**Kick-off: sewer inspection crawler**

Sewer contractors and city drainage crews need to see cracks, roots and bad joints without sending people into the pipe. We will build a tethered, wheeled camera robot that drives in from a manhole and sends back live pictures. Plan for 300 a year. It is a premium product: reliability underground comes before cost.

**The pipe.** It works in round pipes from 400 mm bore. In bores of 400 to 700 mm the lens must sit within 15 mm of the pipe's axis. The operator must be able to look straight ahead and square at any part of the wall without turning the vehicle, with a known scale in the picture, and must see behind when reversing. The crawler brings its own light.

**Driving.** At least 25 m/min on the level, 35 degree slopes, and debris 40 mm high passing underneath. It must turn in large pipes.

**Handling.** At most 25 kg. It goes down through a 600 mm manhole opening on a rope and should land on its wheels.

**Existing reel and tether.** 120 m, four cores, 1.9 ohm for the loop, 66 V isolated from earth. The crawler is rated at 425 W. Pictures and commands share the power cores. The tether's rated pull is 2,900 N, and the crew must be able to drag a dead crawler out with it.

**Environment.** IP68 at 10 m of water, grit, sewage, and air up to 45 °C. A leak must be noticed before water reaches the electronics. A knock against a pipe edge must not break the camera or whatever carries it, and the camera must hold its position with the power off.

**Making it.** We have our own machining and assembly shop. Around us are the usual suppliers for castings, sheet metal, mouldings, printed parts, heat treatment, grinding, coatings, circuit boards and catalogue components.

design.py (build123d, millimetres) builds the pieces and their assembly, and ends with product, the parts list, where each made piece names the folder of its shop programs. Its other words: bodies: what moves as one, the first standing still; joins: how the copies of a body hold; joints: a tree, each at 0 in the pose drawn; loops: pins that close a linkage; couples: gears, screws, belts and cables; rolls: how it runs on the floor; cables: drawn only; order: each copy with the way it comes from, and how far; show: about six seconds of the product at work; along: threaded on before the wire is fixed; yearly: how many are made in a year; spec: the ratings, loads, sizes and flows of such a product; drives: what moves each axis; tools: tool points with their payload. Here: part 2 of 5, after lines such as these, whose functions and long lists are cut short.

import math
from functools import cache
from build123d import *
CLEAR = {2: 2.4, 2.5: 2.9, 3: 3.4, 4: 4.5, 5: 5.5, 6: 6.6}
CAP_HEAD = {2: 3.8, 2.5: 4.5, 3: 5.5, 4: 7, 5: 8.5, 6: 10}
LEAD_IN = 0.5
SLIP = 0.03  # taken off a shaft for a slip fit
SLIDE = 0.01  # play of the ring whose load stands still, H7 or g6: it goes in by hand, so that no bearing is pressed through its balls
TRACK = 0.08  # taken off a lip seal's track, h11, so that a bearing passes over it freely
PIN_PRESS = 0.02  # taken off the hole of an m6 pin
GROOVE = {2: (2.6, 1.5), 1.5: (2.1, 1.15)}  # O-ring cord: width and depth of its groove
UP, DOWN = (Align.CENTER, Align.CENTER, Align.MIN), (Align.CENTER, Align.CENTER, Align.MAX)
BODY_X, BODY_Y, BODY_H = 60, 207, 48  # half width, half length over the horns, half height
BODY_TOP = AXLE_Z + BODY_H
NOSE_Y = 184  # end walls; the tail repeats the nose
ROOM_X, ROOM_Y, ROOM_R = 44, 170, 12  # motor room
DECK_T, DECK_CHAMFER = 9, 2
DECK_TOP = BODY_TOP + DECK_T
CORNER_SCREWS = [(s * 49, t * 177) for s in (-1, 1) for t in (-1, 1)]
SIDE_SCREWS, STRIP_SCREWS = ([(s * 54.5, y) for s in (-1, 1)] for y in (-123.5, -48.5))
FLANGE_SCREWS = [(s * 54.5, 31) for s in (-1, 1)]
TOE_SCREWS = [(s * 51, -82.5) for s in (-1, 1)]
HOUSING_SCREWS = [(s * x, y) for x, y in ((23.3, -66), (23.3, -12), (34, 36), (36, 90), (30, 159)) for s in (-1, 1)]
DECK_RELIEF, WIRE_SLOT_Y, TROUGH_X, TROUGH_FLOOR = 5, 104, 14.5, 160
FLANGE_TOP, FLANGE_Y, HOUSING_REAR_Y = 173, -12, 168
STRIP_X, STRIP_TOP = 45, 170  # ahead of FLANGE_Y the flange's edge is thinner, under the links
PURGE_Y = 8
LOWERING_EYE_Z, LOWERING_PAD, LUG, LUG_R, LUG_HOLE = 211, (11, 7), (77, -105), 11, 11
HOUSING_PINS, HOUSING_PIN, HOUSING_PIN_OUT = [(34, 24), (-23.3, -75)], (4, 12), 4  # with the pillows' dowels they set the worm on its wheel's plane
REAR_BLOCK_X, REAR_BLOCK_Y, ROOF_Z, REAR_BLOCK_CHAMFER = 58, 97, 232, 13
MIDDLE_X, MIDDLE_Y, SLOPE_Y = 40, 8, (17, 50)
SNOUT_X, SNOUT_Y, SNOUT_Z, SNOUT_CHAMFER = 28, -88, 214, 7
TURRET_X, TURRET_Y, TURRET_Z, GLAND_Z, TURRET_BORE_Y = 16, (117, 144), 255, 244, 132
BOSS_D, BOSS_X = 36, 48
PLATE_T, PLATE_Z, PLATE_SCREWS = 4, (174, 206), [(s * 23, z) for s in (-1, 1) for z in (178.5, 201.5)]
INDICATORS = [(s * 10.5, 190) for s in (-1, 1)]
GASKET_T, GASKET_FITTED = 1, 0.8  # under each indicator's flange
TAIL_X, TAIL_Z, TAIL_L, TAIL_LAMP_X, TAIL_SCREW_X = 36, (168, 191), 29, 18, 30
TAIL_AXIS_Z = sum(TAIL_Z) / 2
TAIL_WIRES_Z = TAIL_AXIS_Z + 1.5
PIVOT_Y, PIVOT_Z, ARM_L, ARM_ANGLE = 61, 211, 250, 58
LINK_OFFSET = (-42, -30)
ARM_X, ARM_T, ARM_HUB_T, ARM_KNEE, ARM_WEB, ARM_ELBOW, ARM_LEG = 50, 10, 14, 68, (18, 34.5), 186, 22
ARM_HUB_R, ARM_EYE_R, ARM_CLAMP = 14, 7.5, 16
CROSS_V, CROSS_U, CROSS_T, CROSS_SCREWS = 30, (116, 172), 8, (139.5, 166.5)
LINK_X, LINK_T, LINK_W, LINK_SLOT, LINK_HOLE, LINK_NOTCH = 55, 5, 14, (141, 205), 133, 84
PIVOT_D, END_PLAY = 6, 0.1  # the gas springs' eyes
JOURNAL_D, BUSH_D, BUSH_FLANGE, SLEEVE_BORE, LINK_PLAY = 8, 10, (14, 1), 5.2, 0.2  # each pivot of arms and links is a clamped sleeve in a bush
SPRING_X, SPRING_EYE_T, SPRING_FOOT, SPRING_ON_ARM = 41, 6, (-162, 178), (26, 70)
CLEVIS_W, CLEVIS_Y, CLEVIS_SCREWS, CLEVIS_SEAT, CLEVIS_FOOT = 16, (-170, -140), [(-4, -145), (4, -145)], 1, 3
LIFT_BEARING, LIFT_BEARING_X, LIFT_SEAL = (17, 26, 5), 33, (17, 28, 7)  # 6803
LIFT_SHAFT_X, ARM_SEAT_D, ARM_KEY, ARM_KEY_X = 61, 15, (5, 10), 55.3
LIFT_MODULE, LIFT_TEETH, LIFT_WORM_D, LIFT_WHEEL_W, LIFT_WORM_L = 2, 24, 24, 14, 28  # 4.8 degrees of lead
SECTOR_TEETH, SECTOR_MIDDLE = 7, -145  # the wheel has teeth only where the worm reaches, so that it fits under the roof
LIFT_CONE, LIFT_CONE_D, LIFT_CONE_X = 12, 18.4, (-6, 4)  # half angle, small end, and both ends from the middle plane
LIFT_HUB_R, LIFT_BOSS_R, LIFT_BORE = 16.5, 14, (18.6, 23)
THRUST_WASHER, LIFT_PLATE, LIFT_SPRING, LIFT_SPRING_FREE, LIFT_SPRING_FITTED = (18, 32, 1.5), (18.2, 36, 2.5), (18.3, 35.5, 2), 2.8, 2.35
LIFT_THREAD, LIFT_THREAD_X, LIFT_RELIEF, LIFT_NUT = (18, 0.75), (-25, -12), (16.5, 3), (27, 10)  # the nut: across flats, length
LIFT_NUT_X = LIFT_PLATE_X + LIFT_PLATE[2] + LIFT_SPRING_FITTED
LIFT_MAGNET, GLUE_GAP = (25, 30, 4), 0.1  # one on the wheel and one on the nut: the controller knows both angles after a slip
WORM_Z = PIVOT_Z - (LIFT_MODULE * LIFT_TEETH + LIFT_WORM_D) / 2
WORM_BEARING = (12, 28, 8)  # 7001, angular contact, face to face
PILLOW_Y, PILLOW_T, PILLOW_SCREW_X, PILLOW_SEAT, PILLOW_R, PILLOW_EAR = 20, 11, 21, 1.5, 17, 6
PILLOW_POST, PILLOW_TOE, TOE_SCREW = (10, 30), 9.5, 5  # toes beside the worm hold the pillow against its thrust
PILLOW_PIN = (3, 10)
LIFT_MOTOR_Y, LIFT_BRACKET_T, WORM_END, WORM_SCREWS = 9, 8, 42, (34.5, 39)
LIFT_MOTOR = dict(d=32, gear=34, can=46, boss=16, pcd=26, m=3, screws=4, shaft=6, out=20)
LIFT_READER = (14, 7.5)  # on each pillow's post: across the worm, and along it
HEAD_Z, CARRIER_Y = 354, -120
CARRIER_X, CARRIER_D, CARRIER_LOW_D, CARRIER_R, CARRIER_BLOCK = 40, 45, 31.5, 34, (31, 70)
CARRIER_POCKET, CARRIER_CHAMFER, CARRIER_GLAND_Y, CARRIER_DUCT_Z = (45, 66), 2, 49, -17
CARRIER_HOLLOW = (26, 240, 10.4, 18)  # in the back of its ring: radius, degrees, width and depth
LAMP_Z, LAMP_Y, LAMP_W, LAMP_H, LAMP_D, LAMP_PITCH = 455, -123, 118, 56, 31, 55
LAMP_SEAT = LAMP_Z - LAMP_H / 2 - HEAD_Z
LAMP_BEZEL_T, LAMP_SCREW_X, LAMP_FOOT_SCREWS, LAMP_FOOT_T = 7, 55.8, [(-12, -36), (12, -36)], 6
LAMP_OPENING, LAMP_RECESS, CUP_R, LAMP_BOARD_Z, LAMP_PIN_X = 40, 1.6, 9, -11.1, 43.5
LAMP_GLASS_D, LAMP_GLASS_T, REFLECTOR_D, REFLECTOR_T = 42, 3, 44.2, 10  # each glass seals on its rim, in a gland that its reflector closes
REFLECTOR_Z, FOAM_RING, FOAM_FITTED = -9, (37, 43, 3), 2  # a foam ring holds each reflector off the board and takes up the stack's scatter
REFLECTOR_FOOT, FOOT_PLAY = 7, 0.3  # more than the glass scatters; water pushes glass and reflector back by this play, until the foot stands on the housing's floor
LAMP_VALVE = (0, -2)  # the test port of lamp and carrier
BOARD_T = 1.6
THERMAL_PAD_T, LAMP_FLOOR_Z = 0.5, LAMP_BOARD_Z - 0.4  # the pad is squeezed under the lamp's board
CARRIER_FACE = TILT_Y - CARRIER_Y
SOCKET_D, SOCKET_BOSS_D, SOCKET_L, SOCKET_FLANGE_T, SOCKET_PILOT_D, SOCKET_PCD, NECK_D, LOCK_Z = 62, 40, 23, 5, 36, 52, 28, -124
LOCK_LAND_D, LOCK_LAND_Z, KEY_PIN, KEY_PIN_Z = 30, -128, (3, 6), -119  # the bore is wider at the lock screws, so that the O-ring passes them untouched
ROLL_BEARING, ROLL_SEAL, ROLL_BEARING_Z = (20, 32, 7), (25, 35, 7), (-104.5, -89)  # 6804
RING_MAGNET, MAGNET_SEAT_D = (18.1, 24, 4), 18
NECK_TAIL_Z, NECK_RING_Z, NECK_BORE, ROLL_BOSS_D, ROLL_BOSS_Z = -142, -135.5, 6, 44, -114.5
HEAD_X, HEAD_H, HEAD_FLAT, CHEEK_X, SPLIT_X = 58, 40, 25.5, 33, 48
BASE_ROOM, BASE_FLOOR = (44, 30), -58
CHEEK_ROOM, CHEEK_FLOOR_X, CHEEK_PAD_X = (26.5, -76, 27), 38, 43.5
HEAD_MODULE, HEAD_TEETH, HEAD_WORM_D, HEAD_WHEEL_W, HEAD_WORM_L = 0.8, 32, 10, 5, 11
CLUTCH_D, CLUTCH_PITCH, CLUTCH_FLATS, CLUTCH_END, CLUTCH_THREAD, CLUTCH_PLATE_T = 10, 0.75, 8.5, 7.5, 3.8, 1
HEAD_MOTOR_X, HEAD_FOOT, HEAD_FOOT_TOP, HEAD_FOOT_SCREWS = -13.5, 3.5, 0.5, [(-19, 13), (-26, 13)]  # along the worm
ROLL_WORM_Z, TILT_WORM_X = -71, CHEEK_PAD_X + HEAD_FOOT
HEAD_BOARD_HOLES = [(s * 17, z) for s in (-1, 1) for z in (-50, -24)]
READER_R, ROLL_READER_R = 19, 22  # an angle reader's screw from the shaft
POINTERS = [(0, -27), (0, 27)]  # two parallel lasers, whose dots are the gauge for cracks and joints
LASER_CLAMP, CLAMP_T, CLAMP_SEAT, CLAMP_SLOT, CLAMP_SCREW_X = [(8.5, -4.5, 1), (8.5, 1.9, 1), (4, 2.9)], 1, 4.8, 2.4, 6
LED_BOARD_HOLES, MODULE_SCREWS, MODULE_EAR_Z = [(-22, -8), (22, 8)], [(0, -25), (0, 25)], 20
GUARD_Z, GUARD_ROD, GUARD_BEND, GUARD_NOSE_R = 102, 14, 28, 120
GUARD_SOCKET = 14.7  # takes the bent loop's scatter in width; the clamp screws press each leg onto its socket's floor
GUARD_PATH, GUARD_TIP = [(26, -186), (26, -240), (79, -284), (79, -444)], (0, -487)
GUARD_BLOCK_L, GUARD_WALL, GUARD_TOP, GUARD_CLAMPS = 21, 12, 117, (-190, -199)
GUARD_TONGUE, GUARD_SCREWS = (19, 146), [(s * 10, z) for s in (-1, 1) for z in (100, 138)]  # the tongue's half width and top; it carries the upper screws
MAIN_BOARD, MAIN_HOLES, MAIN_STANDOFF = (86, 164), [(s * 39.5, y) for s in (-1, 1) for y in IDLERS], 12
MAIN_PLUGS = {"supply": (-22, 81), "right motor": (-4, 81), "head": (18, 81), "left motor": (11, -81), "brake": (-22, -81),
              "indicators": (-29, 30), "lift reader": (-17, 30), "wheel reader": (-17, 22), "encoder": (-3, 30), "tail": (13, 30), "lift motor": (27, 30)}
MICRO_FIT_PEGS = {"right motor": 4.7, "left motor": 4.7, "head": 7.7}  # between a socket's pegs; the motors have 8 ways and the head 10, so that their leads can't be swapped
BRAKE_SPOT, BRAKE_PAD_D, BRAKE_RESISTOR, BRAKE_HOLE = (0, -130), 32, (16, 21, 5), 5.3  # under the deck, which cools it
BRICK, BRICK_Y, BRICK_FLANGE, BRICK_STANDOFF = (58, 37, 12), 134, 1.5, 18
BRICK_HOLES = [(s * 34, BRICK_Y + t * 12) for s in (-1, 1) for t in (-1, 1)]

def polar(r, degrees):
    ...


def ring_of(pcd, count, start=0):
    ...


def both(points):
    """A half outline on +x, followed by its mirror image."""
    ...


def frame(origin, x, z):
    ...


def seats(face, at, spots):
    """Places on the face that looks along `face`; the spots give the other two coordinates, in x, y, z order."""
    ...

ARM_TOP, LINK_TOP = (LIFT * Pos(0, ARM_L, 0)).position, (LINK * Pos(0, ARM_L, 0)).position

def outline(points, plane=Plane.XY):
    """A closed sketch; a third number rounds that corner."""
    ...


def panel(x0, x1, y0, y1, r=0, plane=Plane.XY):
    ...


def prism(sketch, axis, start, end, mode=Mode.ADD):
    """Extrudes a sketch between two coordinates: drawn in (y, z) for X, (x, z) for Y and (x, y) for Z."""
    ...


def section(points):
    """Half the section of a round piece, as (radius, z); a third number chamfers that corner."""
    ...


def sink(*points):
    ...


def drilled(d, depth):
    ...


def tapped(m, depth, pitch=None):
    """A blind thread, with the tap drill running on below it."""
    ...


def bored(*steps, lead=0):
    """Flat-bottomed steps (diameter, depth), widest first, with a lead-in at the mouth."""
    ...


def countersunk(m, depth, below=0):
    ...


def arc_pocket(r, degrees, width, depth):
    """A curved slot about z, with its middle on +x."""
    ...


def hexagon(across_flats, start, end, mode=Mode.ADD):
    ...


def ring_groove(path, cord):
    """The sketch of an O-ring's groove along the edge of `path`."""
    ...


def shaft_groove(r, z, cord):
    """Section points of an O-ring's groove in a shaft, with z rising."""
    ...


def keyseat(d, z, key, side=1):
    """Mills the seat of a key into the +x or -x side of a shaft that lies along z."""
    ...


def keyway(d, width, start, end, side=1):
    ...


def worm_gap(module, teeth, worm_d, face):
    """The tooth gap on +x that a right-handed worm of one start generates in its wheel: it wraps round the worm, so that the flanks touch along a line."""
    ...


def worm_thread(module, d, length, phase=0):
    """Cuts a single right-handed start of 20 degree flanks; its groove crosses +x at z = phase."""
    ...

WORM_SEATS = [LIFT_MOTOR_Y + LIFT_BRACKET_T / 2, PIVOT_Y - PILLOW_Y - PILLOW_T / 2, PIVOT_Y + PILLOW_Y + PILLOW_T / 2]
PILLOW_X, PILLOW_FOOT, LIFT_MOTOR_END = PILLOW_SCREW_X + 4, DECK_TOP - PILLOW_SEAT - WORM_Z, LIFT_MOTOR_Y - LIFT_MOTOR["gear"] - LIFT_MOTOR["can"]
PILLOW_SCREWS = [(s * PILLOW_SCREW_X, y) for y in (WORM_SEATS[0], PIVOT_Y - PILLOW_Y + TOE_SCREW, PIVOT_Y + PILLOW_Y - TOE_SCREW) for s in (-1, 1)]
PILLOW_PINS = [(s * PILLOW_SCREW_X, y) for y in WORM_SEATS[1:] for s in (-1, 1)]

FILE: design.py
@cache
def make_deck():
    with BuildPart() as deck:
        x, y = LUG
        lug = [(BODY_X, y - LUG_R, 8.5), (x + LUG_R, y - LUG_R, LUG_R - 0.1), (x + LUG_R, y + LUG_R, LUG_R - 0.1), (BODY_X, y + LUG_R, 8.5)]
        prism(outline(both([(BODY_X - 4, -NOSE_Y), (BODY_X, 4 - NOSE_Y), *lug, (BODY_X, NOSE_Y - 4), (BODY_X - 4, NOSE_Y)])), "Z", BODY_TOP, DECK_TOP)
        with Locations(*seats("+Z", DECK_TOP, both([LUG])), *seats("-Z", BODY_TOP, both([LUG]))):
            bored((LUG_HOLE, DECK_T), lead=1)
        for end in (-1, 1):
            prism(outline([(end * NOSE_Y, DECK_TOP - DECK_CHAMFER), (end * NOSE_Y, DECK_TOP), (end * (NOSE_Y - DECK_CHAMFER), DECK_TOP)]), "X", -BODY_X, BODY_X, Mode.SUBTRACT)
        wide, nose, strip, front, rear = ROOM_X - 2, SPRING_X - CLEVIS_W / 2 - 2, PILLOW_X + 0.5, CLEVIS_Y[1] + 4, BRICK_Y - BRICK[1] / 2
        relief = both([(nose, 2 - ROOM_Y, 9), (nose, front), (wide, front, 9), (wide, rear, 8.1), (strip, rear, 8.1), (strip, LIFT_MOTOR_Y - 3)])
        prism(outline(relief), "Z", BODY_TOP, BODY_TOP + DECK_RELIEF, Mode.SUBTRACT)
        with Locations((*BRAKE_SPOT, BODY_TOP)):  # pad of the brake resistor
            Cylinder(BRAKE_PAD_D / 2, DECK_RELIEF, align=UP)
        with Locations(*seats("-Z", BODY_TOP, [BRAKE_SPOT])):
            tapped(3, 5.8)
        with BuildSketch(Plane.XY.offset(DECK_TOP)):  # seats of the lift's motor and of the worm's pillows
            with Locations((0, WORM_SEATS[0])):
                SlotCenterToCenter(2 * PILLOW_X, LIFT_BRACKET_T + 0.05)
            with Locations((0, PIVOT_Y)):
                RectangleRounded(2 * PILLOW_X + 6.2, 2 * (PILLOW_Y + PILLOW_T) + 0.1, 3.1)
        extrude(amount=-PILLOW_SEAT, mode=Mode.SUBTRACT)
        with BuildSketch(Plane.XY.offset(DECK_TOP)):  # windows for the motor and the pillows, and the way for the wires
            add(panel(-TROUGH_X, TROUGH_X, LIFT_MOTOR_END - 4, PIVOT_Y - PILLOW_Y + 2, 3.1))
            add(panel(-TROUGH_X, TROUGH_X, PIVOT_Y + PILLOW_Y - 2, WIRE_SLOT_Y, 3.1))
            with Locations((0, WIRE_SLOT_Y)):
                SlotOverall(60, 18)
        extrude(amount=-DECK_T, mode=Mode.SUBTRACT)
        prism(panel(-TROUGH_X, TROUGH_X, *WORM_SEATS[1:]), "Z", TROUGH_FLOOR, DECK_TOP, Mode.SUBTRACT)  # keeps the worm's grease off the board
        for s in (-1, 1):
            seat = panel(s * SPRING_X - CLEVIS_W / 2 - 0.05, s * SPRING_X + CLEVIS_W / 2 + 0.05, CLEVIS_Y[0] - 0.05, CLEVIS_Y[1] + 0.05, 3.1)
            prism(seat, "Z", DECK_TOP - CLEVIS_SEAT, DECK_TOP, Mode.SUBTRACT)
        with Locations(*seats("+Z", DECK_TOP, CORNER_SCREWS + STRIP_SCREWS + FLANGE_SCREWS)):
            bored((CLEAR[4], DECK_T))
        with Locations(*seats("+Z", DECK_TOP, SIDE_SCREWS)):
            bored((8, 4.2), (CLEAR[4], DECK_T))
        with Locations(*seats("-Z", BODY_TOP, HOUSING_SCREWS)):
            countersunk(4, DECK_T, DECK_RELIEF)
        with Locations(*seats("+Z", DECK_TOP - CLEVIS_SEAT, [(s * SPRING_X + x, y) for s in (-1, 1) for x, y in CLEVIS_SCREWS])):
            tapped(3, 4.8)
        with Locations(*seats("+Z", DECK_TOP, TOE_SCREWS)):
            tapped(3, 5.8)
        with Locations(*seats("+Z", DECK_TOP, PILLOW_SCREWS)):
            bored((4, DECK_T))
        for d, spots in ((3, BRICK_HOLES), (PILLOW_PIN[0] - PIN_PRESS, PILLOW_PINS), (HOUSING_PIN[0] + SLIP, HOUSING_PINS)):
            with Locations(*seats("+Z", DECK_TOP, spots)):
                bored((d, DECK_T))
    return deck.part


def housing_ring_path():
    return outline(both([(SNOUT_X + 3, SNOUT_Y + 4, 6), (SNOUT_X + 3, FLANGE_Y + 6, 5), (MIDDLE_X + 4, FLANGE_Y + 6, 5), (MIDDLE_X + 4, REAR_BLOCK_Y - 12, 5),
                         (REAR_BLOCK_X - 2.5, REAR_BLOCK_Y - 12, 5), (REAR_BLOCK_X - 2.5, HOUSING_REAR_Y - 3.5, 6)]))


@cache
def make_lift_housing():
    with BuildPart() as housing:
        # the inside corners of flange, walls and roof have the cutters' radii
        prism(outline(both([(BODY_X, SNOUT_Y, 4), (BODY_X, HOUSING_REAR_Y)])), "Z", DECK_TOP, FLANGE_TOP)
        for s in (-1, 1):
            prism(panel(SNOUT_Y - 10, FLANGE_Y, STRIP_TOP, FLANGE_TOP + 10, 5.2), "X", s * STRIP_X, s * BODY_X, Mode.SUBTRACT)
        walls = both([(SNOUT_X, SNOUT_Y), (SNOUT_X, MIDDLE_Y, 6.5), (MIDDLE_X, MIDDLE_Y), (MIDDLE_X, REAR_BLOCK_Y, 6.5), (REAR_BLOCK_X, REAR_BLOCK_Y), (REAR_BLOCK_X, HOUSING_REAR_Y)])
        prism(outline(walls), "Z", FLANGE_TOP, ROOF_Z)
        roof = [(SNOUT_Y, SNOUT_Z - SNOUT_CHAMFER), (SNOUT_Y + SNOUT_CHAMFER, SNOUT_Z), (SLOPE_Y[0], SNOUT_Z, 12), (SLOPE_Y[1], ROOF_Z), (SNOUT_Y, ROOF_Z)]
        prism(outline(roof), "X", -BODY_X, BODY_X, Mode.SUBTRACT)
        prism(outline([(HOUSING_REAR_Y, ROOF_Z - 9), (HOUSING_REAR_Y, ROOF_Z), (HOUSING_REAR_Y - 9, ROOF_Z)]), "X", -BODY_X, BODY_X, Mode.SUBTRACT)
        prism(panel(-TURRET_X, TURRET_X, *TURRET_Y), "Z", ROOF_Z, TURRET_Z)
        half, high = LOWERING_PAD
        with Locations(*seats("+Y", HOUSING_REAR_Y, [(0, LOWERING_EYE_Z)])):
            Cylinder(half, high, align=UP)
        for s in (-1, 1):
            for x, z, size, y0, y1 in ((SNOUT_X + 7, SNOUT_Z, SNOUT_CHAMFER + 7, SNOUT_Y, MIDDLE_Y), (REAR_BLOCK_X, ROOF_Z, REAR_BLOCK_CHAMFER, REAR_BLOCK_Y - 7, HOUSING_REAR_Y),
                                       (TURRET_X, TURRET_Z, 6, *TURRET_Y)):
                prism(outline([(s * x, z - size), (s * x, z), (s * (x - size), z)]), "Y", y0, y1, Mode.SUBTRACT)
        for s, face in ((1, "+X"), (-1, "-X")):
            with Locations(*seats(face, s * MIDDLE_X, [(PIVOT_Y, PIVOT_Z)])):
                Cylinder(BOSS_D / 2, BOSS_X - MIDDLE_X, align=UP)
            with Locations(*seats(face, s * BOSS_X, [(PIVOT_Y, PIVOT_Z)])):
                bored((LIFT_SEAL[1], LIFT_SEAL[2] + 0.3), (LIFT_BEARING[1] + SLIDE, BOSS_X - LIFT_BEARING_X), (24, BOSS_X), lead=LEAD_IN)
            with Locations(*seats(face, s * MIDDLE_X, [(PIVOT_Y + LINK_OFFSET[0], PIVOT_Z + LINK_OFFSET[1])])):
                tapped(5, 10.8)
        # rooms for the motor, the worm gear and the converter
        for x, y0, y1, top in ((19, SNOUT_Y + 10, 30, SNOUT_Z - 6), (24.5, -59, -19, SNOUT_Z - 8), (25.5, 2, 60, SNOUT_Z - 14), (24.5, 10.5, 60, SNOUT_Z - 6), (24.5, 28, 60, PIVOT_Z + 5),
                               (18, SNOUT_Y + 10, 0, SNOUT_Z - 3.5), (22, 46, 76, ROOF_Z - 6), (18, 53, 69, ROOF_Z - 2.3),
                               (36, 43, 83, PIVOT_Z - 20), (29, 41, 110, ROOF_Z - 8.5), (29, 49.5, 120, ROOF_Z - 3.5), (42, REAR_BLOCK_Y + 4, HOUSING_REAR_Y - 14, ROOF_Z - 3.5),
                               (52, REAR_BLOCK_Y + 4, HOUSING_REAR_Y - 14, ROOF_Z - 13), (24, REAR_BLOCK_Y + 4, HOUSING_REAR_Y - 6.5, LOWERING_EYE_Z - half)):
            prism(panel(-x, x, y0, y1, 6.5), "Z", DECK_TOP, top, Mode.SUBTRACT)
        for s in (-1, 1):
            prism(panel(s * 36, s * 52, REAR_BLOCK_Y + 4, HOUSING_REAR_Y - 6.5, 6.5), "Z", DECK_TOP, ROOF_Z - 13, Mode.SUBTRACT)
        with Locations(*seats("-Z", DECK_TOP, [(0, TURRET_BORE_Y)])):
            bored((16, GLAND_Z + 8.5 - DECK_TOP))
        with Locations(*seats("-Y", TURRET_Y[0], [(0, GLAND_Z)])):
            bored((16, TURRET_BORE_Y - TURRET_Y[0] - 0.3))
        prism(ring_groove(housing_ring_path(), 2), "Z", DECK_TOP, DECK_TOP + GROOVE[2][1], Mode.SUBTRACT)
        with Locations(*seats("-Z", DECK_TOP, HOUSING_SCREWS)):
            tapped(4, 9.2)
        with Locations(*seats("-Z", DECK_TOP, HOUSING_PINS)):
            drilled(HOUSING_PIN[0] - PIN_PRESS, HOUSING_PIN[1] - HOUSING_PIN_OUT + 1)
        with Locations(*seats("+Z", FLANGE_TOP, FLANGE_SCREWS)):
            countersunk(4, FLANGE_TOP - DECK_TOP)
        with Locations(*seats("+Z", STRIP_TOP, STRIP_SCREWS)):
            countersunk(4, STRIP_TOP - DECK_TOP)
        with Locations(*seats("+Z", STRIP_TOP, TOE_SCREWS)):
            bored((CLEAR[3], STRIP_TOP - DECK_TOP))
        with Locations((0, PURGE_Y, SNOUT_Z)):
            bored((5, 7))
        with Locations(*seats("+Y", HOUSING_REAR_Y + high, [(0, LOWERING_EYE_Z)])):
            tapped(8, 15)
        with Locations(*seats("-Y", SNOUT_Y, INDICATORS)):
            bored((12, 11))
        with Locations(*seats("-Y", SNOUT_Y, PLATE_SCREWS)):
            tapped(3, 7)
        with Locations(*seats("+Y", HOUSING_REAR_Y, [(s * TAIL_SCREW_X, TAIL_AXIS_Z + 5) for s in (-1, 1)])):
            tapped(4, 8.2)
        with Locations(*seats("+Y", HOUSING_REAR_Y, [(0, TAIL_WIRES_Z)])):
            bored((10, 14))
    return housing.part


@cache
def make_front_plate():
    with BuildPart() as plate:
        prism(panel(-SNOUT_X + 0.5, SNOUT_X - 0.5, *PLATE_Z, 3), "Y", SNOUT_Y - PLATE_T, SNOUT_Y)
        with Locations(*seats("+Y", SNOUT_Y, INDICATORS)):
            bored((18.4, 1.5 + GASKET_FITTED), (15, PLATE_T))
        with Locations(*seats("-Y", SNOUT_Y - PLATE_T, PLATE_SCREWS)):
            bored((6, 2), (CLEAR[3], PLATE_T))
    return plate.part


def tail_ring_path():
    return panel(-25, 25, TAIL_AXIS_Z - 9, TAIL_AXIS_Z + 9, 6)


@cache
def make_tail_housing():
    """Holds the rear camera and its two lamps behind the lift housing."""
    back = HOUSING_REAR_Y + TAIL_L
    with BuildPart() as tail:
        prism(panel(-TAIL_X, TAIL_X, *TAIL_Z, 3), "Y", HOUSING_REAR_Y, back)
        prism(panel(-22.5, 22.5, TAIL_AXIS_Z - 6.5, TAIL_AXIS_Z + 6.5, 4.5), "Y", HOUSING_REAR_Y, HOUSING_REAR_Y + 14, Mode.SUBTRACT)
        prism(ring_groove(tail_ring_path(), 1.5), "Y", HOUSING_REAR_Y, HOUSING_REAR_Y + GROOVE[1.5][1], Mode.SUBTRACT)
        with Locations(*seats("+Y", back, [(0, TAIL_AXIS_Z)])):
            bored((16, 12), (8, 15), lead=LEAD_IN)
        with Locations(*seats("+Y", back, [(s * TAIL_LAMP_X, TAIL_AXIS_Z) for s in (-1, 1)])):
            bored((12, 8), (6, 15), lead=LEAD_IN)
        with Locations(*seats("+Y", back, [(s * TAIL_SCREW_X, TAIL_AXIS_Z + 5) for s in (-1, 1)])):
            bored((8, TAIL_L - 18), (CLEAR[4], TAIL_L))
    return tail.part


def worm_stand(thick, screw_z, top):
    """Stands on its ears in a seat of the deck, and hangs into the window; z runs along the worm and y up. `top` is the outline from the +x side over."""
    foot, belly = PILLOW_FOOT, TROUGH_X - 0.5
    side = [(belly, -PILLOW_R, 2), (belly, foot), (PILLOW_X, foot), (PILLOW_X, foot + PILLOW_EAR), (PILLOW_R, foot + PILLOW_EAR)]
    prism(outline([*side, *top, (-PILLOW_R, PILLOW_R, 8), *both(side)[len(side):]]), "Z", 0, thick)
    for s in (-1, 1) if screw_z < 0 else ():
        prism(panel(s * (TROUGH_X + 1), s * PILLOW_X, foot, foot + PILLOW_EAR), "Z", -PILLOW_TOE, 0)
    with Locations(*seats("+Y", foot + PILLOW_EAR, [(s * PILLOW_SCREW_X, screw_z) for s in (-1, 1)])):
        bored((CLEAR[4], PILLOW_EAR))


@cache
def make_worm_pillow():
    x, top = PILLOW_POST
    with BuildPart() as pillow:
        worm_stand(PILLOW_T, -TOE_SCREW, [(PILLOW_R, top), (x, top), (x, PILLOW_R)])  # the post carries an angle reader
        with Locations(*seats("-Z", 0, [(0, 0)])):
            bored((WORM_BEARING[1] + SLIDE, WORM_BEARING[2]), (24, PILLOW_T), lead=LEAD_IN)
        with Locations(*seats("+Y", top, [LIFT_READER])):
            tapped(2.5, 4.2)
        with Locations(*seats("+Y", PILLOW_FOOT + PILLOW_EAR, both([(PILLOW_SCREW_X, PILLOW_T / 2)]))):
            bored((PILLOW_PIN[0] + SLIP, PILLOW_EAR))
    return pillow.part


@cache
def make_lift_motor_bracket():
    with BuildPart() as bracket:
        worm_stand(LIFT_BRACKET_T, LIFT_BRACKET_T / 2, [(PILLOW_R, PILLOW_R, 8)])
        with Locations((0, 0, LIFT_BRACKET_T)):
            bored((LIFT_MOTOR["boss"] + 0.1, LIFT_BRACKET_T), lead=LEAD_IN)
            with PolarLocations(LIFT_MOTOR["pcd"] / 2, 4, 45):
                countersunk(3, LIFT_BRACKET_T)
    return bracket.part


SECTOR_GAPS = [SECTOR_MIDDLE + (k - SECTOR_TEETH / 2) * 360 / LIFT_TEETH for k in range(SECTOR_TEETH + 1)]
LIFT_WHEEL_DOWN = SECTOR_MIDDLE + 2 * 360 / LIFT_TEETH  # the tooth of the lift's wheel that lies in the worm
LIFT_WORM_PHASE = math.radians(LIFT_WHEEL_DOWN + 180 - ARM_ANGLE) * LIFT_MODULE * LIFT_TEETH / 2
SECTOR_R, THROAT_R, WORM_NECK = LIFT_MODULE * (LIFT_TEETH + 3) / 2, LIFT_WORM_D / 2 - LIFT_MODULE, 8


@cache
def make_lift_worm():
    tip, journal, half, far = LIFT_WORM_D / 2 + LIFT_MODULE, WORM_BEARING[0] / 2, LIFT_WORM_L / 2, PILLOW_Y + WORM_BEARING[2] + 1
    with BuildPart() as worm:
        revolve(section([(0, -half), (tip, -half), (tip, half), (0, half)]), Axis.Z)
        worm_thread(LIFT_MODULE, LIFT_WORM_D, LIFT_WORM_L, LIFT_WORM_PHASE)
        revolve(section([(0, -WORM_END), (journal, -WORM_END, LEAD_IN), (journal, -PILLOW_Y), (WORM_NECK, -PILLOW_Y), (WORM_NECK, PILLOW_Y), (journal, PILLOW_Y), (journal, far, LEAD_IN), (0, far)]), Axis.Z)
        with Locations(*seats("-Z", -WORM_END, [(0, 0)])):
            drilled(LIFT_MOTOR["shaft"], 12)
        with Locations(*seats("+X", journal, [(0, -z) for z in WORM_SCREWS])):
            bored((3, journal))
    return worm.part


CONE_SLOPE = math.tan(math.radians(LIFT_CONE))
SHAFT_CONE = [(LIFT_CONE_D / 2 + (x - LIFT_CONE_X[0]) * CONE_SLOPE, x) for x in LIFT_CONE_X]
WHEEL_CONE = [(d / 2, LIFT_CONE_X[0] + (d - LIFT_CONE_D) / 2 / CONE_SLOPE) for d in LIFT_BORE]
LIFT_SPIGOT_R, LIFT_WHEEL_END = (LIFT_MAGNET[0] - GLUE_GAP) / 2, LIFT_NUT_X + LIFT_MAGNET[2]


@cache
def make_lift_wheel():
    half, end = LIFT_WHEEL_W / 2, LIFT_WHEEL_END
    with BuildPart() as wheel:
        revolve(section([(LIFT_BORE[0] / 2, -half), (SECTOR_R, -half), (SECTOR_R, half), (LIFT_BOSS_R, half), (LIFT_BOSS_R, LIFT_NUT_X), (LIFT_SPIGOT_R, LIFT_NUT_X), (LIFT_SPIGOT_R, end, 0.2),
                         (LIFT_BORE[1] / 2, end, 0.3), *reversed(WHEEL_CONE)]), Axis.Z)
        Torus(PIVOT_Z - WORM_Z, THROAT_R, mode=Mode.SUBTRACT)
        with BuildSketch() as sector:
            Circle(LIFT_HUB_R)
            Polygon((0, 0), *[polar(SECTOR_R + 3, a) for a in SECTOR_GAPS], align=None)
            fillet([v for v in sector.vertices() if any(math.dist((v.X, v.Y), polar(LIFT_HUB_R, a)) < 0.01 for a in SECTOR_GAPS)], 4.2)
        prism(sector.sketch, "Z", -half - 1, end + 1, Mode.INTERSECT)
        gap = worm_gap(LIFT_MODULE, LIFT_TEETH, LIFT_WORM_D, LIFT_WHEEL_W)
        for angle in SECTOR_GAPS:
            add(Rot(0, 0, angle) * gap, mode=Mode.SUBTRACT)
    return wheel.part


@cache
def make_lift_clutch_plate():
    bore, outside, thick = LIFT_PLATE
    with BuildPart() as plate:
        with BuildSketch():
            Circle(outside / 2)
            Circle(bore / 2, mode=Mode.SUBTRACT)
        extrude(amount=thick)
    return plate.part


@cache
def make_lift_clutch_nut():
    """Its spigot bears on the disc spring, and carries the magnet that gives the arms' angle."""
    (flats, length), bore, step = LIFT_NUT, LIFT_THREAD[0] / 2, LIFT_MAGNET[2]
    corners = round(flats / math.sqrt(3) - 0.3, 1)
    with BuildPart() as nut:
        revolve(section([(bore, 0), (LIFT_SPIGOT_R, 0, 0.3), (LIFT_SPIGOT_R, step), (corners, step), (corners, length, 1), (bore, length)]), Axis.Z)
        hexagon(flats, 0, length, Mode.INTERSECT)
    return nut.part


LIFT_COLLAR_X, LIFT_CLIP_X, LIFT_TRACK_X, LIFT_CLIP = LIFT_CONE_X[1] + 2, LIFT_BEARING_X + LIFT_BEARING[2], ARM_X - 2.7, (16.2, 2.3, 3.8, 1)


@cache
def make_lift_shaft():
    """In the middle the clutch's thread and cone; toward each end: bearing seat, circlip groove to DIN 471, seal track, a 20 degree cone that leads the seal on, arm seat."""
    r, seat, track, end, groove = LIFT_BEARING[0] / 2, (LIFT_THREAD[0] - SLIP) / 2, (LIFT_SEAL[0] - TRACK) / 2, (ARM_SEAT_D - SLIP) / 2, LIFT_CLIP[0] / 2
    start, relief, collar = LIFT_THREAD_X[0], LIFT_RELIEF[0] / 2, SHAFT_CONE[1][0]
    middle = [(r, start - LIFT_RELIEF[1]), (relief, start - LIFT_RELIEF[1]), (relief, start), (seat, start, 0.3), (seat, LIFT_CONE_X[0] - 0.4), *SHAFT_CONE, (collar, LIFT_COLLAR_X, 0.5), (r, LIFT_COLLAR_X)]
    half = [(r, LIFT_CLIP_X), (groove, LIFT_CLIP_X), (groove, LIFT_CLIP_X + 1.1), (track, LIFT_CLIP_X + 1.1), (track, LIFT_TRACK_X), (end, ARM_X),
            (end, LIFT_SHAFT_X, LEAD_IN), (0, LIFT_SHAFT_X)]
    with BuildPart() as shaft:
        revolve(section([*[(p[0], -p[1], *p[2:]) for p in reversed(half)], *middle, *half]), Axis.Z)
        for s, face in ((1, "+Z"), (-1, "-Z")):
            keyseat(ARM_SEAT_D, s * ARM_KEY_X, ARM_KEY)
            with Locations(*seats(face, s * LIFT_SHAFT_X, [(0, 0)])):
                tapped(6, 12.2)
    return shaft.part


# ---------------------------------------------------------------- Lift arms
ARM_LEG_FRAME = Rot(0, 0, -ARM_LEG)  # y runs up the arm's lower leg
ARM_TAIL = (11, 25)  # half width and length of the slit tail
ARM_CLAMP_SEATS = [ARM_LEG_FRAME * p for p in seats("-X", -ARM_TAIL[0], [(-ARM_CLAMP, s * (ARM_X + ARM_HUB_T / 2)) for s in (1, -1)])]

def arm():
    """The left arm: y runs from the shaft to the top eye, x to the arm's back."""
    leg = lambda x, y, *r: (*tuple((ARM_LEG_FRAME * Pos(x, y)).position)[:2], *r)
    front, back = ARM_WEB
    wide, long = ARM_TAIL
    edge = [leg(-wide + 4, -long), leg(wide - 4, -long), leg(wide, -long + 4), leg(wide, -8, 10), leg(ARM_HUB_R, 0, 10), leg(9.5, 45, 30), (back, ARM_KNEE - 4, 20), (back, ARM_ELBOW, 14),
            (13, ARM_L - 20, 20), (ARM_EYE_R, ARM_L + ARM_EYE_R, 6.5), (-ARM_EYE_R, ARM_L + ARM_EYE_R, 6.5), (-ARM_EYE_R + 1, ARM_L - 13, 20), (front + 2, ARM_ELBOW - 1, 10),
            (front, ARM_KNEE + 4, 20), leg(-11.5, 45, 30), leg(-ARM_HUB_R, 0, 10), leg(-wide, -8, 10), leg(-wide, -long + 4)]
    with BuildPart() as part:
        prism(outline(edge), "Z", ARM_X, ARM_X + ARM_HUB_T)
        step = ARM_HUB_T - ARM_T
        thin = outline([(40, ARM_X + ARM_HUB_T), (40 + step, ARM_X + ARM_T), (ARM_L + 30, ARM_X + ARM_T), (ARM_L + 30, ARM_X + ARM_HUB_T)], Plane.YZ)
        extrude(thin, 60, both=True, mode=Mode.SUBTRACT)
        with Locations((0, 0, ARM_X + ARM_HUB_T)):
            bored((18.5, ARM_X + ARM_HUB_T - LIFT_SHAFT_X), (ARM_SEAT_D, ARM_HUB_T))
        keyway(ARM_SEAT_D, ARM_KEY[0], ARM_X, ARM_X + ARM_HUB_T)
        with BuildSketch() as slit:
            with Locations(ARM_LEG_FRAME * Pos(0, -5)):
                SlotOverall(2 * long, 2.6, rotation=90)
        prism(slit.sketch, "Z", ARM_X, ARM_X + ARM_HUB_T, Mode.SUBTRACT)
        with Locations(ARM_CLAMP_SEATS[0]):
            bored((CLEAR[4], wide), (4, 2 * wide))
        with Locations((0, ARM_L, ARM_X + ARM_T)):
            bored((BUSH_D, ARM_T), lead=0.3)
        with Locations((*SPRING_ON_ARM, ARM_X + ARM_T)):
            countersunk(4, ARM_T)
        with Locations(*[(CROSS_V, u, ARM_X + ARM_T) for u in CROSS_SCREWS]):
            bored((6, 3), (CLEAR[3], ARM_T))
    return part.part


@cache
def make_left_arm():
    return arm()


@cache
def make_right_arm():
    return mirror(arm(), Plane.XY)


@cache
def make_cross_plate():
    with BuildPart() as plate:
        prism(panel(*CROSS_U, -ARM_X, ARM_X), "X", CROSS_V - CROSS_T / 2, CROSS_V + CROSS_T / 2)
        prism(panel(CROSS_U[0] + 4, CROSS_U[1] - 4, -ARM_X + 12, ARM_X - 12, 6), "X", CROSS_V - 1, CROSS_V + CROSS_T / 2, Mode.SUBTRACT)
        for s, face in ((1, "+Z"), (-1, "-Z")):
            with Locations(*seats(face, s * ARM_X, [(CROSS_V, u) for u in CROSS_SCREWS])):
                tapped(3, 8)
    return plate.part


def link_outline():
    half, waist = LINK_W / 2, LINK_W / 2 - 1
    edge = [(half, -half, half - 0.1), (half, LINK_NOTCH + 20, 50), (waist, ARM_L - 20, 50), (half, ARM_L + half, half - 0.4), (-half, ARM_L + half, half - 0.4), (-waist, ARM_L - 20, 50),
            (-half, LINK_NOTCH + 6, 2), (-half + 3, LINK_NOTCH, 3), (-half, LINK_NOTCH - 30, 30), (-half, -half, half - 0.1)]
    with BuildSketch() as flat:
        add(outline(edge))
        with Locations((0, sum(LINK_SLOT) / 2)):
            SlotOverall(LINK_SLOT[1] - LINK_SLOT[0], LINK_T, rotation=90, mode=Mode.SUBTRACT)
    return flat.sketch


@cache
def make_link():
    with BuildPart() as link:
        prism(link_outline(), "Z", 0, LINK_T)
        with Locations((0, 0, LINK_T), (0, ARM_L, LINK_T)):
            bored((BUSH_D, LINK_T))
        with Locations((0, LINK_HOLE, LINK_T)):
            bored((4, LINK_T))
    return link.part


LINK_SLEEVE_L = LINK_X + LINK_T + BUSH_FLANGE[1] + LINK_PLAY - MIDDLE_X
ARM_SLEEVE_L = ARM_T + 2 * (BUSH_FLANGE[1] + END_PLAY)


@cache
def make_link_sleeve():
    bore, journal, shoulder = SLEEVE_BORE / 2, (JOURNAL_D - SLIP) / 2, LINK_X - LINK_PLAY - MIDDLE_X
    with BuildPart() as sleeve:
        revolve(section([(bore, 0), (5.5, 0, 0.3), (5.5, shoulder, 0.3), (journal, shoulder), (journal, LINK_SLEEVE_L, 0.3), (bore, LINK_SLEEVE_L)]), Axis.Z)
    return sleeve.part


@cache
def make_arm_sleeve():
    bore, journal = SLEEVE_BORE / 2, (JOURNAL_D - SLIP) / 2
    with BuildPart() as sleeve:
        revolve(section([(bore, 0), (journal, 0), (journal, ARM_SLEEVE_L, 0.3), (bore, ARM_SLEEVE_L)]), Axis.Z)
    return sleeve.part


SPRING_SLEEVE_L, SPRING_SLEEVE_BORE = ARM_X - SPRING_X + SPRING_EYE_T / 2 + END_PLAY, 4.2


@cache
def make_spring_sleeve():
    bore, journal, shoulder = SPRING_SLEEVE_BORE / 2, (PIVOT_D - SLIP) / 2, ARM_X - SPRING_X - SPRING_EYE_T / 2 - END_PLAY
    with BuildPart() as sleeve:
        revolve(section([(bore, 0), (5.5, 0, 0.3), (5.5, shoulder, 0.3), (journal, shoulder), (journal, SPRING_SLEEVE_L, 0.3), (bore, SPRING_SLEEVE_L)]), Axis.Z)
    return sleeve.part


@cache
def make_clevis():
    (y, z), foot, top, half = SPRING_FOOT, DECK_TOP - CLEVIS_SEAT, DECK_TOP + CLEVIS_FOOT, CLEVIS_W / 2
    with BuildPart() as clevis:
        side = [(CLEVIS_Y[0], foot), (CLEVIS_Y[1], foot), (CLEVIS_Y[1], top), (y + 8, top), (y + 8, z + 7.5, 7.4), (CLEVIS_Y[0], z + 7.5, 7.4)]
        prism(outline(side), "X", -half, half)
        prism(panel(-half, half, *CLEVIS_Y, 3.2), "Z", foot, z + 8, Mode.INTERSECT)
        prism(panel(-SPRING_EYE_T / 2 - 0.3, SPRING_EYE_T / 2 + 0.3, top, z + 8), "Y", *CLEVIS_Y, Mode.SUBTRACT)
        with Locations(*seats("+X", half, [SPRING_FOOT])):
            bored((PIVOT_D, CLEVIS_W))
        with Locations(*seats("+Z", top, CLEVIS_SCREWS)):
            bored((CLEAR[3], top - foot))
    return clevis.part


# ---------------------------------------------------------------- Guard
@cache
def make_guard_bracket():
    """A plate on the nose wall, with a block round each of the loop's legs."""
    x, face, plate = GUARD_PATH[0][0], -NOSE_Y - GUARD_BLOCK_L, -NOSE_Y - GUARD_WALL
    low, near, far, (wide, high) = GUARD_Z - 10.5, x - 11, x + 11, GUARD_TONGUE
    with BuildPart() as bracket:
        prism(outline(both([(wide, high, 4), (wide, GUARD_TOP, 3), (far, GUARD_TOP, 3), (far, low, 9)])), "Y", plate, -NOSE_Y)
        for s in (-1, 1):
            prism(outline([(s * near, GUARD_TOP), (s * near, low), (s * far, low, 9), (s * far, GUARD_TOP, 3)]), "Y", face, -NOSE_Y)
        with Locations(*seats("-Y", face, [(s * x, GUARD_Z + (GUARD_SOCKET - GUARD_ROD) / 2) for s in (-1, 1)])):
            bored((GUARD_SOCKET, GUARD_BLOCK_L), lead=LEAD_IN)
        with Locations(*seats("-Y", plate, GUARD_SCREWS)):
            bored((CLEAR[5], GUARD_WALL))
        with Locations(*seats("+Z", GUARD_TOP, [(s * x, y) for s in (-1, 1) for y in GUARD_CLAMPS])):
            bored((6, GUARD_TOP - GUARD_Z))
    return bracket.part


GUARD_CORNERS = [*GUARD_PATH, GUARD_TIP, *both(GUARD_PATH)[len(GUARD_PATH):]]
GUARD_RADII = [GUARD_NOSE_R if corner == GUARD_TIP else GUARD_BEND for corner in GUARD_CORNERS[1:-1]]


@cache
def make_guard_loop():
    """Takes bumps and the hanging crawler's weight along its length; some 530 N across its tip bend it."""
    with BuildPart() as loop:
        with BuildLine() as path:
            FilletPolyline(*GUARD_CORNERS, radius=GUARD_RADII)
        with BuildSketch(Plane((*GUARD_PATH[0], 0), z_dir=(0, -1, 0))):
            Circle(GUARD_ROD / 2)
        sweep(path=path.wire())
    return loop.part


# ---------------------------------------------------------------- Carrier and lamp
CARRIER_LUG = (ARM_TOP.Z - HEAD_Z, CARRIER_Y - ARM_TOP.Y)  # the pivots as the carrier's y and z
CARRIER_PIVOT = (LINK_TOP.Z - HEAD_Z, CARRIER_Y - LINK_TOP.Y)
CARRIER_LUG_X = ARM_X - BUSH_FLANGE[1] - END_PLAY
LAMP_SETBACK = CARRIER_Y - LAMP_Y


@cache
def make_carrier():
    low, top = CARRIER_BLOCK
    lug_y, lug_z = CARRIER_LUG
    with BuildPart() as carrier:
        with BuildSketch() as neck:
            Circle(CARRIER_R)
            add(outline(both([(CARRIER_R - 10, low - 16), (CARRIER_X, low), (CARRIER_X, low + 1)])))
            fillet([v for v in neck.vertices() if 0 < v.Y < low - 1], 6)
        prism(neck.sketch, "Z", -CARRIER_LOW_D, 0)
        prism(panel(-CARRIER_X, CARRIER_X, low, top), "Z", -CARRIER_D, 0)
        chamfer(carrier.edges().group_by(Axis.Z)[-1], CARRIER_CHAMFER)
        prism(outline(both([(22, -CARRIER_D), (22, -3, 4)])), "Y", top, LAMP_SEAT)
        lug = [(lug_y - 6.5, lug_z - 6.5, 3), (lug_y + 6.5, lug_z - 6.5, 3), (lug_y + 6.5, lug_z + 6.5), (lug_y - 6.5, lug_z + 6.5, 3)]
        prism(outline(lug), "X", -CARRIER_LUG_X, CARRIER_LUG_X)
        prism(panel(-CARRIER_X + 6, CARRIER_X - 6, *CARRIER_POCKET, 3.2), "Z", -3, 0, Mode.SUBTRACT)
        for s, face in ((1, "+X"), (-1, "-X")):
            prism(panel(CARRIER_POCKET[0] + 1.5, CARRIER_POCKET[1] - 1, 9.5 - CARRIER_D, -7, 3.2), "X", s * (CARRIER_X - 5), s * CARRIER_X, Mode.SUBTRACT)
            prism(panel(s * 13, s * (CARRIER_X - 8), low + 4, top - 9, 4.2), "Z", -CARRIER_D, -13, Mode.SUBTRACT)
            with Locations(*seats(face, s * CARRIER_LUG_X, [CARRIER_LUG]), *seats(face, s * CARRIER_X, [CARRIER_PIVOT])):
                tapped(5, 10.8)
        with Locations(frame((0, 0, -CARRIER_LOW_D), (0, -1, 0), (0, 0, -1))):
            arc_pocket(*CARRIER_HOLLOW)
        # the head's bore, and the ducts from the gland to the head and the lamp
        bored((SOCKET_PILOT_D, CARRIER_LOW_D - 4), lead=0.8)
        with Locations(*seats("+Y", LAMP_SEAT, [(0, CARRIER_DUCT_Z)])):
            bored((18, LAMP_SEAT - 8))
        with Locations(*seats("-Z", -CARRIER_D, [(0, CARRIER_GLAND_Y)])):
            bored((16, 8.5), (14.5, CARRIER_D + CARRIER_DUCT_Z))
        with Locations(*seats("+Y", LAMP_SEAT, [(0, CARRIER_DUCT_Z)])):
            sink(*[(11.25 + a * GROOVE[1.5][0] / 2, b * -GROOVE[1.5][1]) for a, b in ((-1, 0), (1, 0), (1, 1), (-1, 1))])
        with PolarLocations(SOCKET_PCD / 2, 6):
            tapped(4, 8.2)
        with Locations(*seats("+Y", LAMP_SEAT, [(x, z + LAMP_SETBACK) for x, z in LAMP_FOOT_SCREWS])):
            tapped(4, 9.2)
    return carrier.part


def stadium(r, pitch=LAMP_PITCH):
    with BuildSketch() as flat:
        SlotCenterToCenter(pitch, 2 * r)
    return flat.sketch


LAMPS = [(s * LAMP_PITCH / 2, 0) for s in (-1, 1)]
LAMP_LEDS = [(x + dx, dy) for x, _ in LAMPS for dx, dy in ring_of(2 * CUP_R, 4, 45)]
LAMP_BOARD_SCREW = (0, 16)
LAMP_PLUG_ROOM, LAMP_PLUG_DEPTH = (-7, 7, -22.4, 8, 3.2), 11
LAMP_DUCT_Z, DUCT_BUSH = LAMP_FLOOR_Z - LAMP_PLUG_DEPTH / 2, (8, 9.95, 5.5)  # wide enough for the lead's plug
LAMP_DUCT = seats("-Y", -LAMP_H / 2, [(0, LAMP_DUCT_Z)])[0]


@cache
def make_lamp_housing():
    end, bottom = LAMP_W / 2, -LAMP_H / 2
    with BuildPart() as lamp:
        prism(stadium(LAMP_H / 2, LAMP_W - LAMP_H), "Z", -LAMP_D, 0)
        for s in (-1, 1):
            prism(outline([(s * end, 7 - LAMP_D), (s * end, -LAMP_D), (s * (end - 7), -LAMP_D)]), "Y", bottom, -bottom, Mode.SUBTRACT)
        with BuildSketch() as flutes:
            with Locations(*[(s * (end + bottom + x), y) for s in (-1, 1) for x, y in (polar(1 - bottom, a) for a in (-70, -42, -14, 14, 42, 70))]):
                Circle(3.1)
        prism(flutes.sketch, "Z", -LAMP_D, -12, Mode.SUBTRACT)
        with BuildSketch() as fins:  # cooling slots in the back
            for x, length in ((13.5, 34), (23.5, 42), (33.5, 42), (43.5, 32)):
                with Locations((-x, 0), (x, 0)):
                    SlotOverall(length, 7, rotation=90)
        prism(fins.sketch, "Z", -LAMP_D, LAMP_BOARD_Z - 5, Mode.SUBTRACT)
        prism(panel(-18, 18, bottom, bottom + LAMP_FOOT_T), "Z", -LAMP_D - 10, -LAMP_D)  # foot
        prism(stadium(22.4), "Z", LAMP_FLOOR_Z, 0, Mode.SUBTRACT)
        prism(panel(*LAMP_PLUG_ROOM), "Z", LAMP_FLOOR_Z - LAMP_PLUG_DEPTH, LAMP_FLOOR_Z, Mode.SUBTRACT)
        prism(ring_groove(stadium(24.5), 1.5), "Z", -GROOVE[1.5][1], 0, Mode.SUBTRACT)
        with Locations(LAMP_DUCT):
            bored((10, 9))
        with Locations(*seats("-Z", -LAMP_D, [LAMP_VALVE])):
            bored((8, LAMP_D + LAMP_FLOOR_Z - LAMP_PLUG_DEPTH))
        with Locations((-LAMP_SCREW_X, 0), (LAMP_SCREW_X, 0)):
            tapped(3, 6.4)
        with Locations((*LAMP_BOARD_SCREW, LAMP_FLOOR_Z)):
            tapped(3, 4.9)
        with Locations(*[(s * LAMP_PIN_X, 0, LAMP_FLOOR_Z) for s in (-1, 1)]):
            drilled(2.1, 3.1)
        with Locations(*seats("+Y", bottom + LAMP_FOOT_T, LAMP_FOOT_SCREWS)):
            bored((CLEAR[4], LAMP_FOOT_T))
    return lamp.part


LAMP_GLASS_Z, FOAM_SEAT_Z, REFLECTOR_FOOT_Z = REFLECTOR_Z + REFLECTOR_T, LAMP_BOARD_Z + BOARD_T + FOAM_FITTED, LAMP_FLOOR_Z + FOOT_PLAY
GLASS_GLAND = (LAMP_GLASS_D + 2 * GROOVE[1.5][1], LAMP_GLASS_Z + GROOVE[1.5][0])


@cache
def make_lamp_bezel():
    with BuildPart() as bezel:
        prism(stadium(LAMP_H / 2, LAMP_W - LAMP_H), "Z", 0, LAMP_BEZEL_T)
        chamfer(bezel.edges().group_by(Axis.Z)[-1], 1.5)
        prism(stadium(23.5), "Z", LAMP_BEZEL_T - LAMP_RECESS, LAMP_BEZEL_T, Mode.SUBTRACT)
        with Locations(*seats("+Z", LAMP_BEZEL_T - LAMP_RECESS, LAMPS)):
            bored((LAMP_OPENING, LAMP_BEZEL_T), lead=0.6)
        with Locations(*seats("-Z", 0, LAMPS)):
            bored(GLASS_GLAND, (LAMP_GLASS_D + 0.1, LAMP_GLASS_Z + LAMP_GLASS_T), lead=LEAD_IN)
        with Locations(*seats("+Z", LAMP_BEZEL_T, [(-LAMP_SCREW_X, 0), (LAMP_SCREW_X, 0)])):
            bored((7, 2.5), (CLEAR[3], LAMP_BEZEL_T))
    return bezel.part


@cache
def make_reflector():
    with BuildPart() as reflector:
        rebate, seat, foot, sole = FOAM_RING[0] / 2, FOAM_SEAT_Z - REFLECTOR_Z, REFLECTOR_FOOT / 2, REFLECTOR_FOOT_Z - REFLECTOR_Z
        revolve(section([(0, sole), (foot, sole, 0.3), (foot, 0), (rebate, 0, 0.3), (rebate, seat), (REFLECTOR_D / 2, seat), (REFLECTOR_D / 2, REFLECTOR_T, 0.3), (0, REFLECTOR_T)]), Axis.Z)
        with Locations(*[(x, y, REFLECTOR_T) for x, y in ring_of(2 * CUP_R, 4, 45)]):  # a 60 degree cup for each LED
            sink((0, 0), (9.8, 0), (4.2, -5.6 / math.tan(math.radians(30))), (4.2, -REFLECTOR_T), (0, -REFLECTOR_T))
        with Locations(*seats("-Z", 0, [(LAMP_PIN_X - LAMP_PITCH / 2, 0)])):  # for the clocking pin
            drilled(2, 4.5)
    return reflector.part


def board(shape, holes, d):
    with BuildPart() as bare:
        prism(shape, "Z", 0, BOARD_T)
        with Locations(*[(x, y, BOARD_T) for x, y in holes]):
            bored((d, BOARD_T))
    return bare.part


@cache
def make_lamp_board():
    with BuildPart() as bare:
        add(board(stadium(22), [LAMP_BOARD_SCREW], 3.2))
        for d, spots in ((2.2, both([(LAMP_PIN_X, 0)])), (REFLECTOR_FOOT + 1, LAMPS)):
            with Locations(*seats("+Z", BOARD_T, spots)):
                bored((d, BOARD_T))
    return bare.part


@cache
def make_main_board():
    pegs = [(MAIN_PLUGS[plug][0] + s * span / 2, math.copysign(77.3, MAIN_PLUGS[plug][1])) for plug, span in MICRO_FIT_PEGS.items() for s in (-1, 1)]
    with BuildPart() as bare:
        add(board(panel(-MAIN_BOARD[0] / 2, MAIN_BOARD[0] / 2, -MAIN_BOARD[1] / 2, MAIN_BOARD[1] / 2, 3), MAIN_HOLES, 3.2))
        with Locations(*seats("+Z", BOARD_T, pegs)):  # the pegs of the Micro-Fit 3.0 sockets
            bored((3, BOARD_T))
    return bare.part


HEAD_BOARD = (-25.5, 25.5, -63, -13)  # across the cheek, then along it


@cache
def make_head_board():
    return board(panel(*HEAD_BOARD, 3), HEAD_BOARD_HOLES, 2.7)


def flatted(r, x):
    """A circle with a flat on each side."""
    with BuildSketch() as flat:
        Circle(r)
        Rectangle(2 * x, 3 * r, mode=Mode.INTERSECT)
        fillet([v for v in flat.vertices() if abs(v.Y) > 1], 4.2)
    return flat.sketch


@cache
def make_led_board():
    with BuildPart() as bare:
        add(board(flatted(30.2, 25.2), LED_BOARD_HOLES, 2.2))
        with Locations((0, 0, BOARD_T)):
            bored((30, BOARD_T))
        with BuildSketch():  # notches for the lasers and the screws of their clamps
            with Locations(*[(x, y + math.copysign(3, y)) for x, y in POINTERS]):
                RectangleRounded(2 * CLAMP_SCREW_X + CAP_HEAD[2] + 1.4, 12, 2)
        extrude(amount=BOARD_T, mode=Mode.SUBTRACT)
    return bare.part


# ---------------------------------------------------------------- Head
@cache
def make_head_socket():
    back, flange, front, pilot = CARRIER_FACE - 5, CARRIER_FACE + SOCKET_FLANGE_T, CARRIER_FACE + SOCKET_L, (SOCKET_PILOT_D - SLIP) / 2
    cone = (LOCK_LAND_D - NECK_D) / 2 / math.tan(math.radians(15))
    with BuildPart() as socket:
        revolve(section([(NECK_D / 2, back), (pilot, back, LEAD_IN), *shaft_groove(pilot, CARRIER_FACE - 2.4, 1.5), (pilot, CARRIER_FACE), (SOCKET_D / 2, CARRIER_FACE), (SOCKET_D / 2, flange, 1),
                         (SOCKET_BOSS_D / 2, flange), (SOCKET_BOSS_D / 2, front, 1), (LOCK_LAND_D / 2, front, 0.8), (LOCK_LAND_D / 2, LOCK_LAND_Z), (NECK_D / 2, LOCK_LAND_Z - cone)]), Axis.Z)
        with Locations(*seats("+Z", flange, ring_of(SOCKET_PCD, 6))):
            bored((CLEAR[4], SOCKET_FLANGE_T))
        with Locations(*seats("+X", SOCKET_BOSS_D / 2, [(0, LOCK_Z)])):
            bored((4, SOCKET_BOSS_D))
        half = KEY_PIN[0] / 2 + 0.05  # the neck's pin enters this slot, so that the head goes on one way only
        prism(panel(-half, half, -SOCKET_BOSS_D / 2, 0), "Z", KEY_PIN_Z - 2, front, Mode.SUBTRACT)
    return socket.part


def clutch_end(z):
    """Section points of the shaft's end that carries a head wheel whose middle lies at z."""
    r = (CLUTCH_D - SLIP) / 2
    return [(r, z - HEAD_WHEEL_W / 2), (r, z + CLUTCH_END, LEAD_IN)]


def clutch_flats(z):
    """Mills the two flats that turn the clutch plate."""
    for s in (-1, 1):
        prism(panel(s * CLUTCH_FLATS / 2, s * CLUTCH_D, -CLUTCH_D, CLUTCH_D), "Z", z + HEAD_WHEEL_W / 2 - 0.3, z + CLUTCH_END, Mode.SUBTRACT)


ROLL_MAGNET_Z = ROLL_WORM_Z - HEAD_WHEEL_W / 2 - RING_MAGNET[2] - 1
SLIP_RING = dict(d=12.5, length=14, flange=24, pcd=20, socket=10)
SLIP_RING_POCKET, SLIP_RING_GLAND = (SLIP_RING["d"] + 0.5, ROLL_BEARING_Z[1] - NECK_TAIL_Z), (SLIP_RING["d"] + 2 * GROOVE[1.5][1], 2.8)
GLAND_MOUTH, GLAND_LEAD = 15.7, 20  # a polished cone, wider than the slip ring's O-ring, leads it into its gland (ISO 3601-2)
GLAND_LEAD_L = (GLAND_MOUTH - SLIP_RING_GLAND[0]) / 2 / math.tan(math.radians(GLAND_LEAD))
LOCK_FLOOR, KEY_PIN_OUT = 12, 2


@cache
def make_neck():
    tail, land, collar = (NECK_D - SLIP) / 2, (LOCK_LAND_D - SLIP) / 2, CARRIER_FACE + SOCKET_L
    track, seat, step = (ROLL_SEAL[0] - TRACK) / 2, (ROLL_BEARING[0] - SLIDE) / 2, (MAGNET_SEAT_D - SLIP) / 2
    clip, wheel = ROLL_BEARING_Z[1] + ROLL_BEARING[2], ROLL_WORM_Z - HEAD_WHEEL_W / 2
    with BuildPart() as neck:
        revolve(section([
            (NECK_BORE / 2, NECK_TAIL_Z), (tail, NECK_TAIL_Z, LEAD_IN), *shaft_groove(tail, NECK_RING_Z, 1.5), (tail, LOCK_LAND_Z + 0.5), (land, LOCK_LAND_Z + 1.5), (land, collar),
            (17, collar), (17, collar + 2), (track, collar + 2), (track, ROLL_BEARING_Z[0] - 2.5), (track - 1.2, ROLL_BEARING_Z[0]),  # the cone leads the seal on
            (seat, ROLL_BEARING_Z[0]), (seat, clip), (9.5, clip), (9.5, clip + 1.3), (seat, clip + 1.3), (seat, ROLL_MAGNET_Z, LEAD_IN),  # groove to DIN 471
            (step, ROLL_MAGNET_Z), (step, wheel, 0.3), *clutch_end(ROLL_WORM_Z), (NECK_BORE / 2, ROLL_WORM_Z + CLUTCH_END, 0.5)]), Axis.Z)
        clutch_flats(ROLL_WORM_Z)
        with Locations(*seats("-Z", NECK_TAIL_Z, [(0, 0)])):  # the slip ring seals the head's gas in
            bored(SLIP_RING_GLAND, SLIP_RING_POCKET)
            sink((0, 0), (GLAND_MOUTH / 2, 0), (SLIP_RING_GLAND[0] / 2, -GLAND_LEAD_L), (0, -GLAND_LEAD_L))
        for s, face in ((1, "+X"), (-1, "-X")):
            with Locations(*seats(face, s * LOCK_LAND_D / 2, [(0, LOCK_Z)])):
                bored((4.1, LOCK_LAND_D / 2 - LOCK_FLOOR))
        with Locations(*seats("-Y", -LOCK_LAND_D / 2, [(0, KEY_PIN_Z)])):
            drilled(KEY_PIN[0] - PIN_PRESS, KEY_PIN[1] - KEY_PIN_OUT + 1)
        with Locations(*seats("-Z", NECK_TAIL_Z, ring_of(SLIP_RING["pcd"], 2, 90))):
            tapped(2, 4.2)
    return neck.part


def head_section(x=HEAD_X):
    """Across the head: the cheeks fall away at 30 degrees above and below."""
    edge = HEAD_X - (HEAD_H - HEAD_FLAT) * math.tan(math.radians(30))
    return outline(both([(edge, -HEAD_H), (x, -HEAD_FLAT), (x, HEAD_FLAT), (edge, HEAD_H)]))


def base_ring_path():
    x, y = BASE_ROOM[0] + 2, BASE_ROOM[1] + 2
    return panel(-x, x, -y, y, 6.2)


def cheek_ring_path():
    y, back, front = CHEEK_ROOM
    return panel(-y - 2.5, y + 2.5, back - 2.5, front + 2.5, 9)


def spots_of(drive, spots):
    return [(drive * Pos(x, y)).position for x, y in spots]


ROLL_PAD_Z, ROLL_READER_Z, ROLL_READER = ROLL_WORM_Z - HEAD_FOOT, ROLL_MAGNET_Z + 1, (0, ROLL_READER_R)
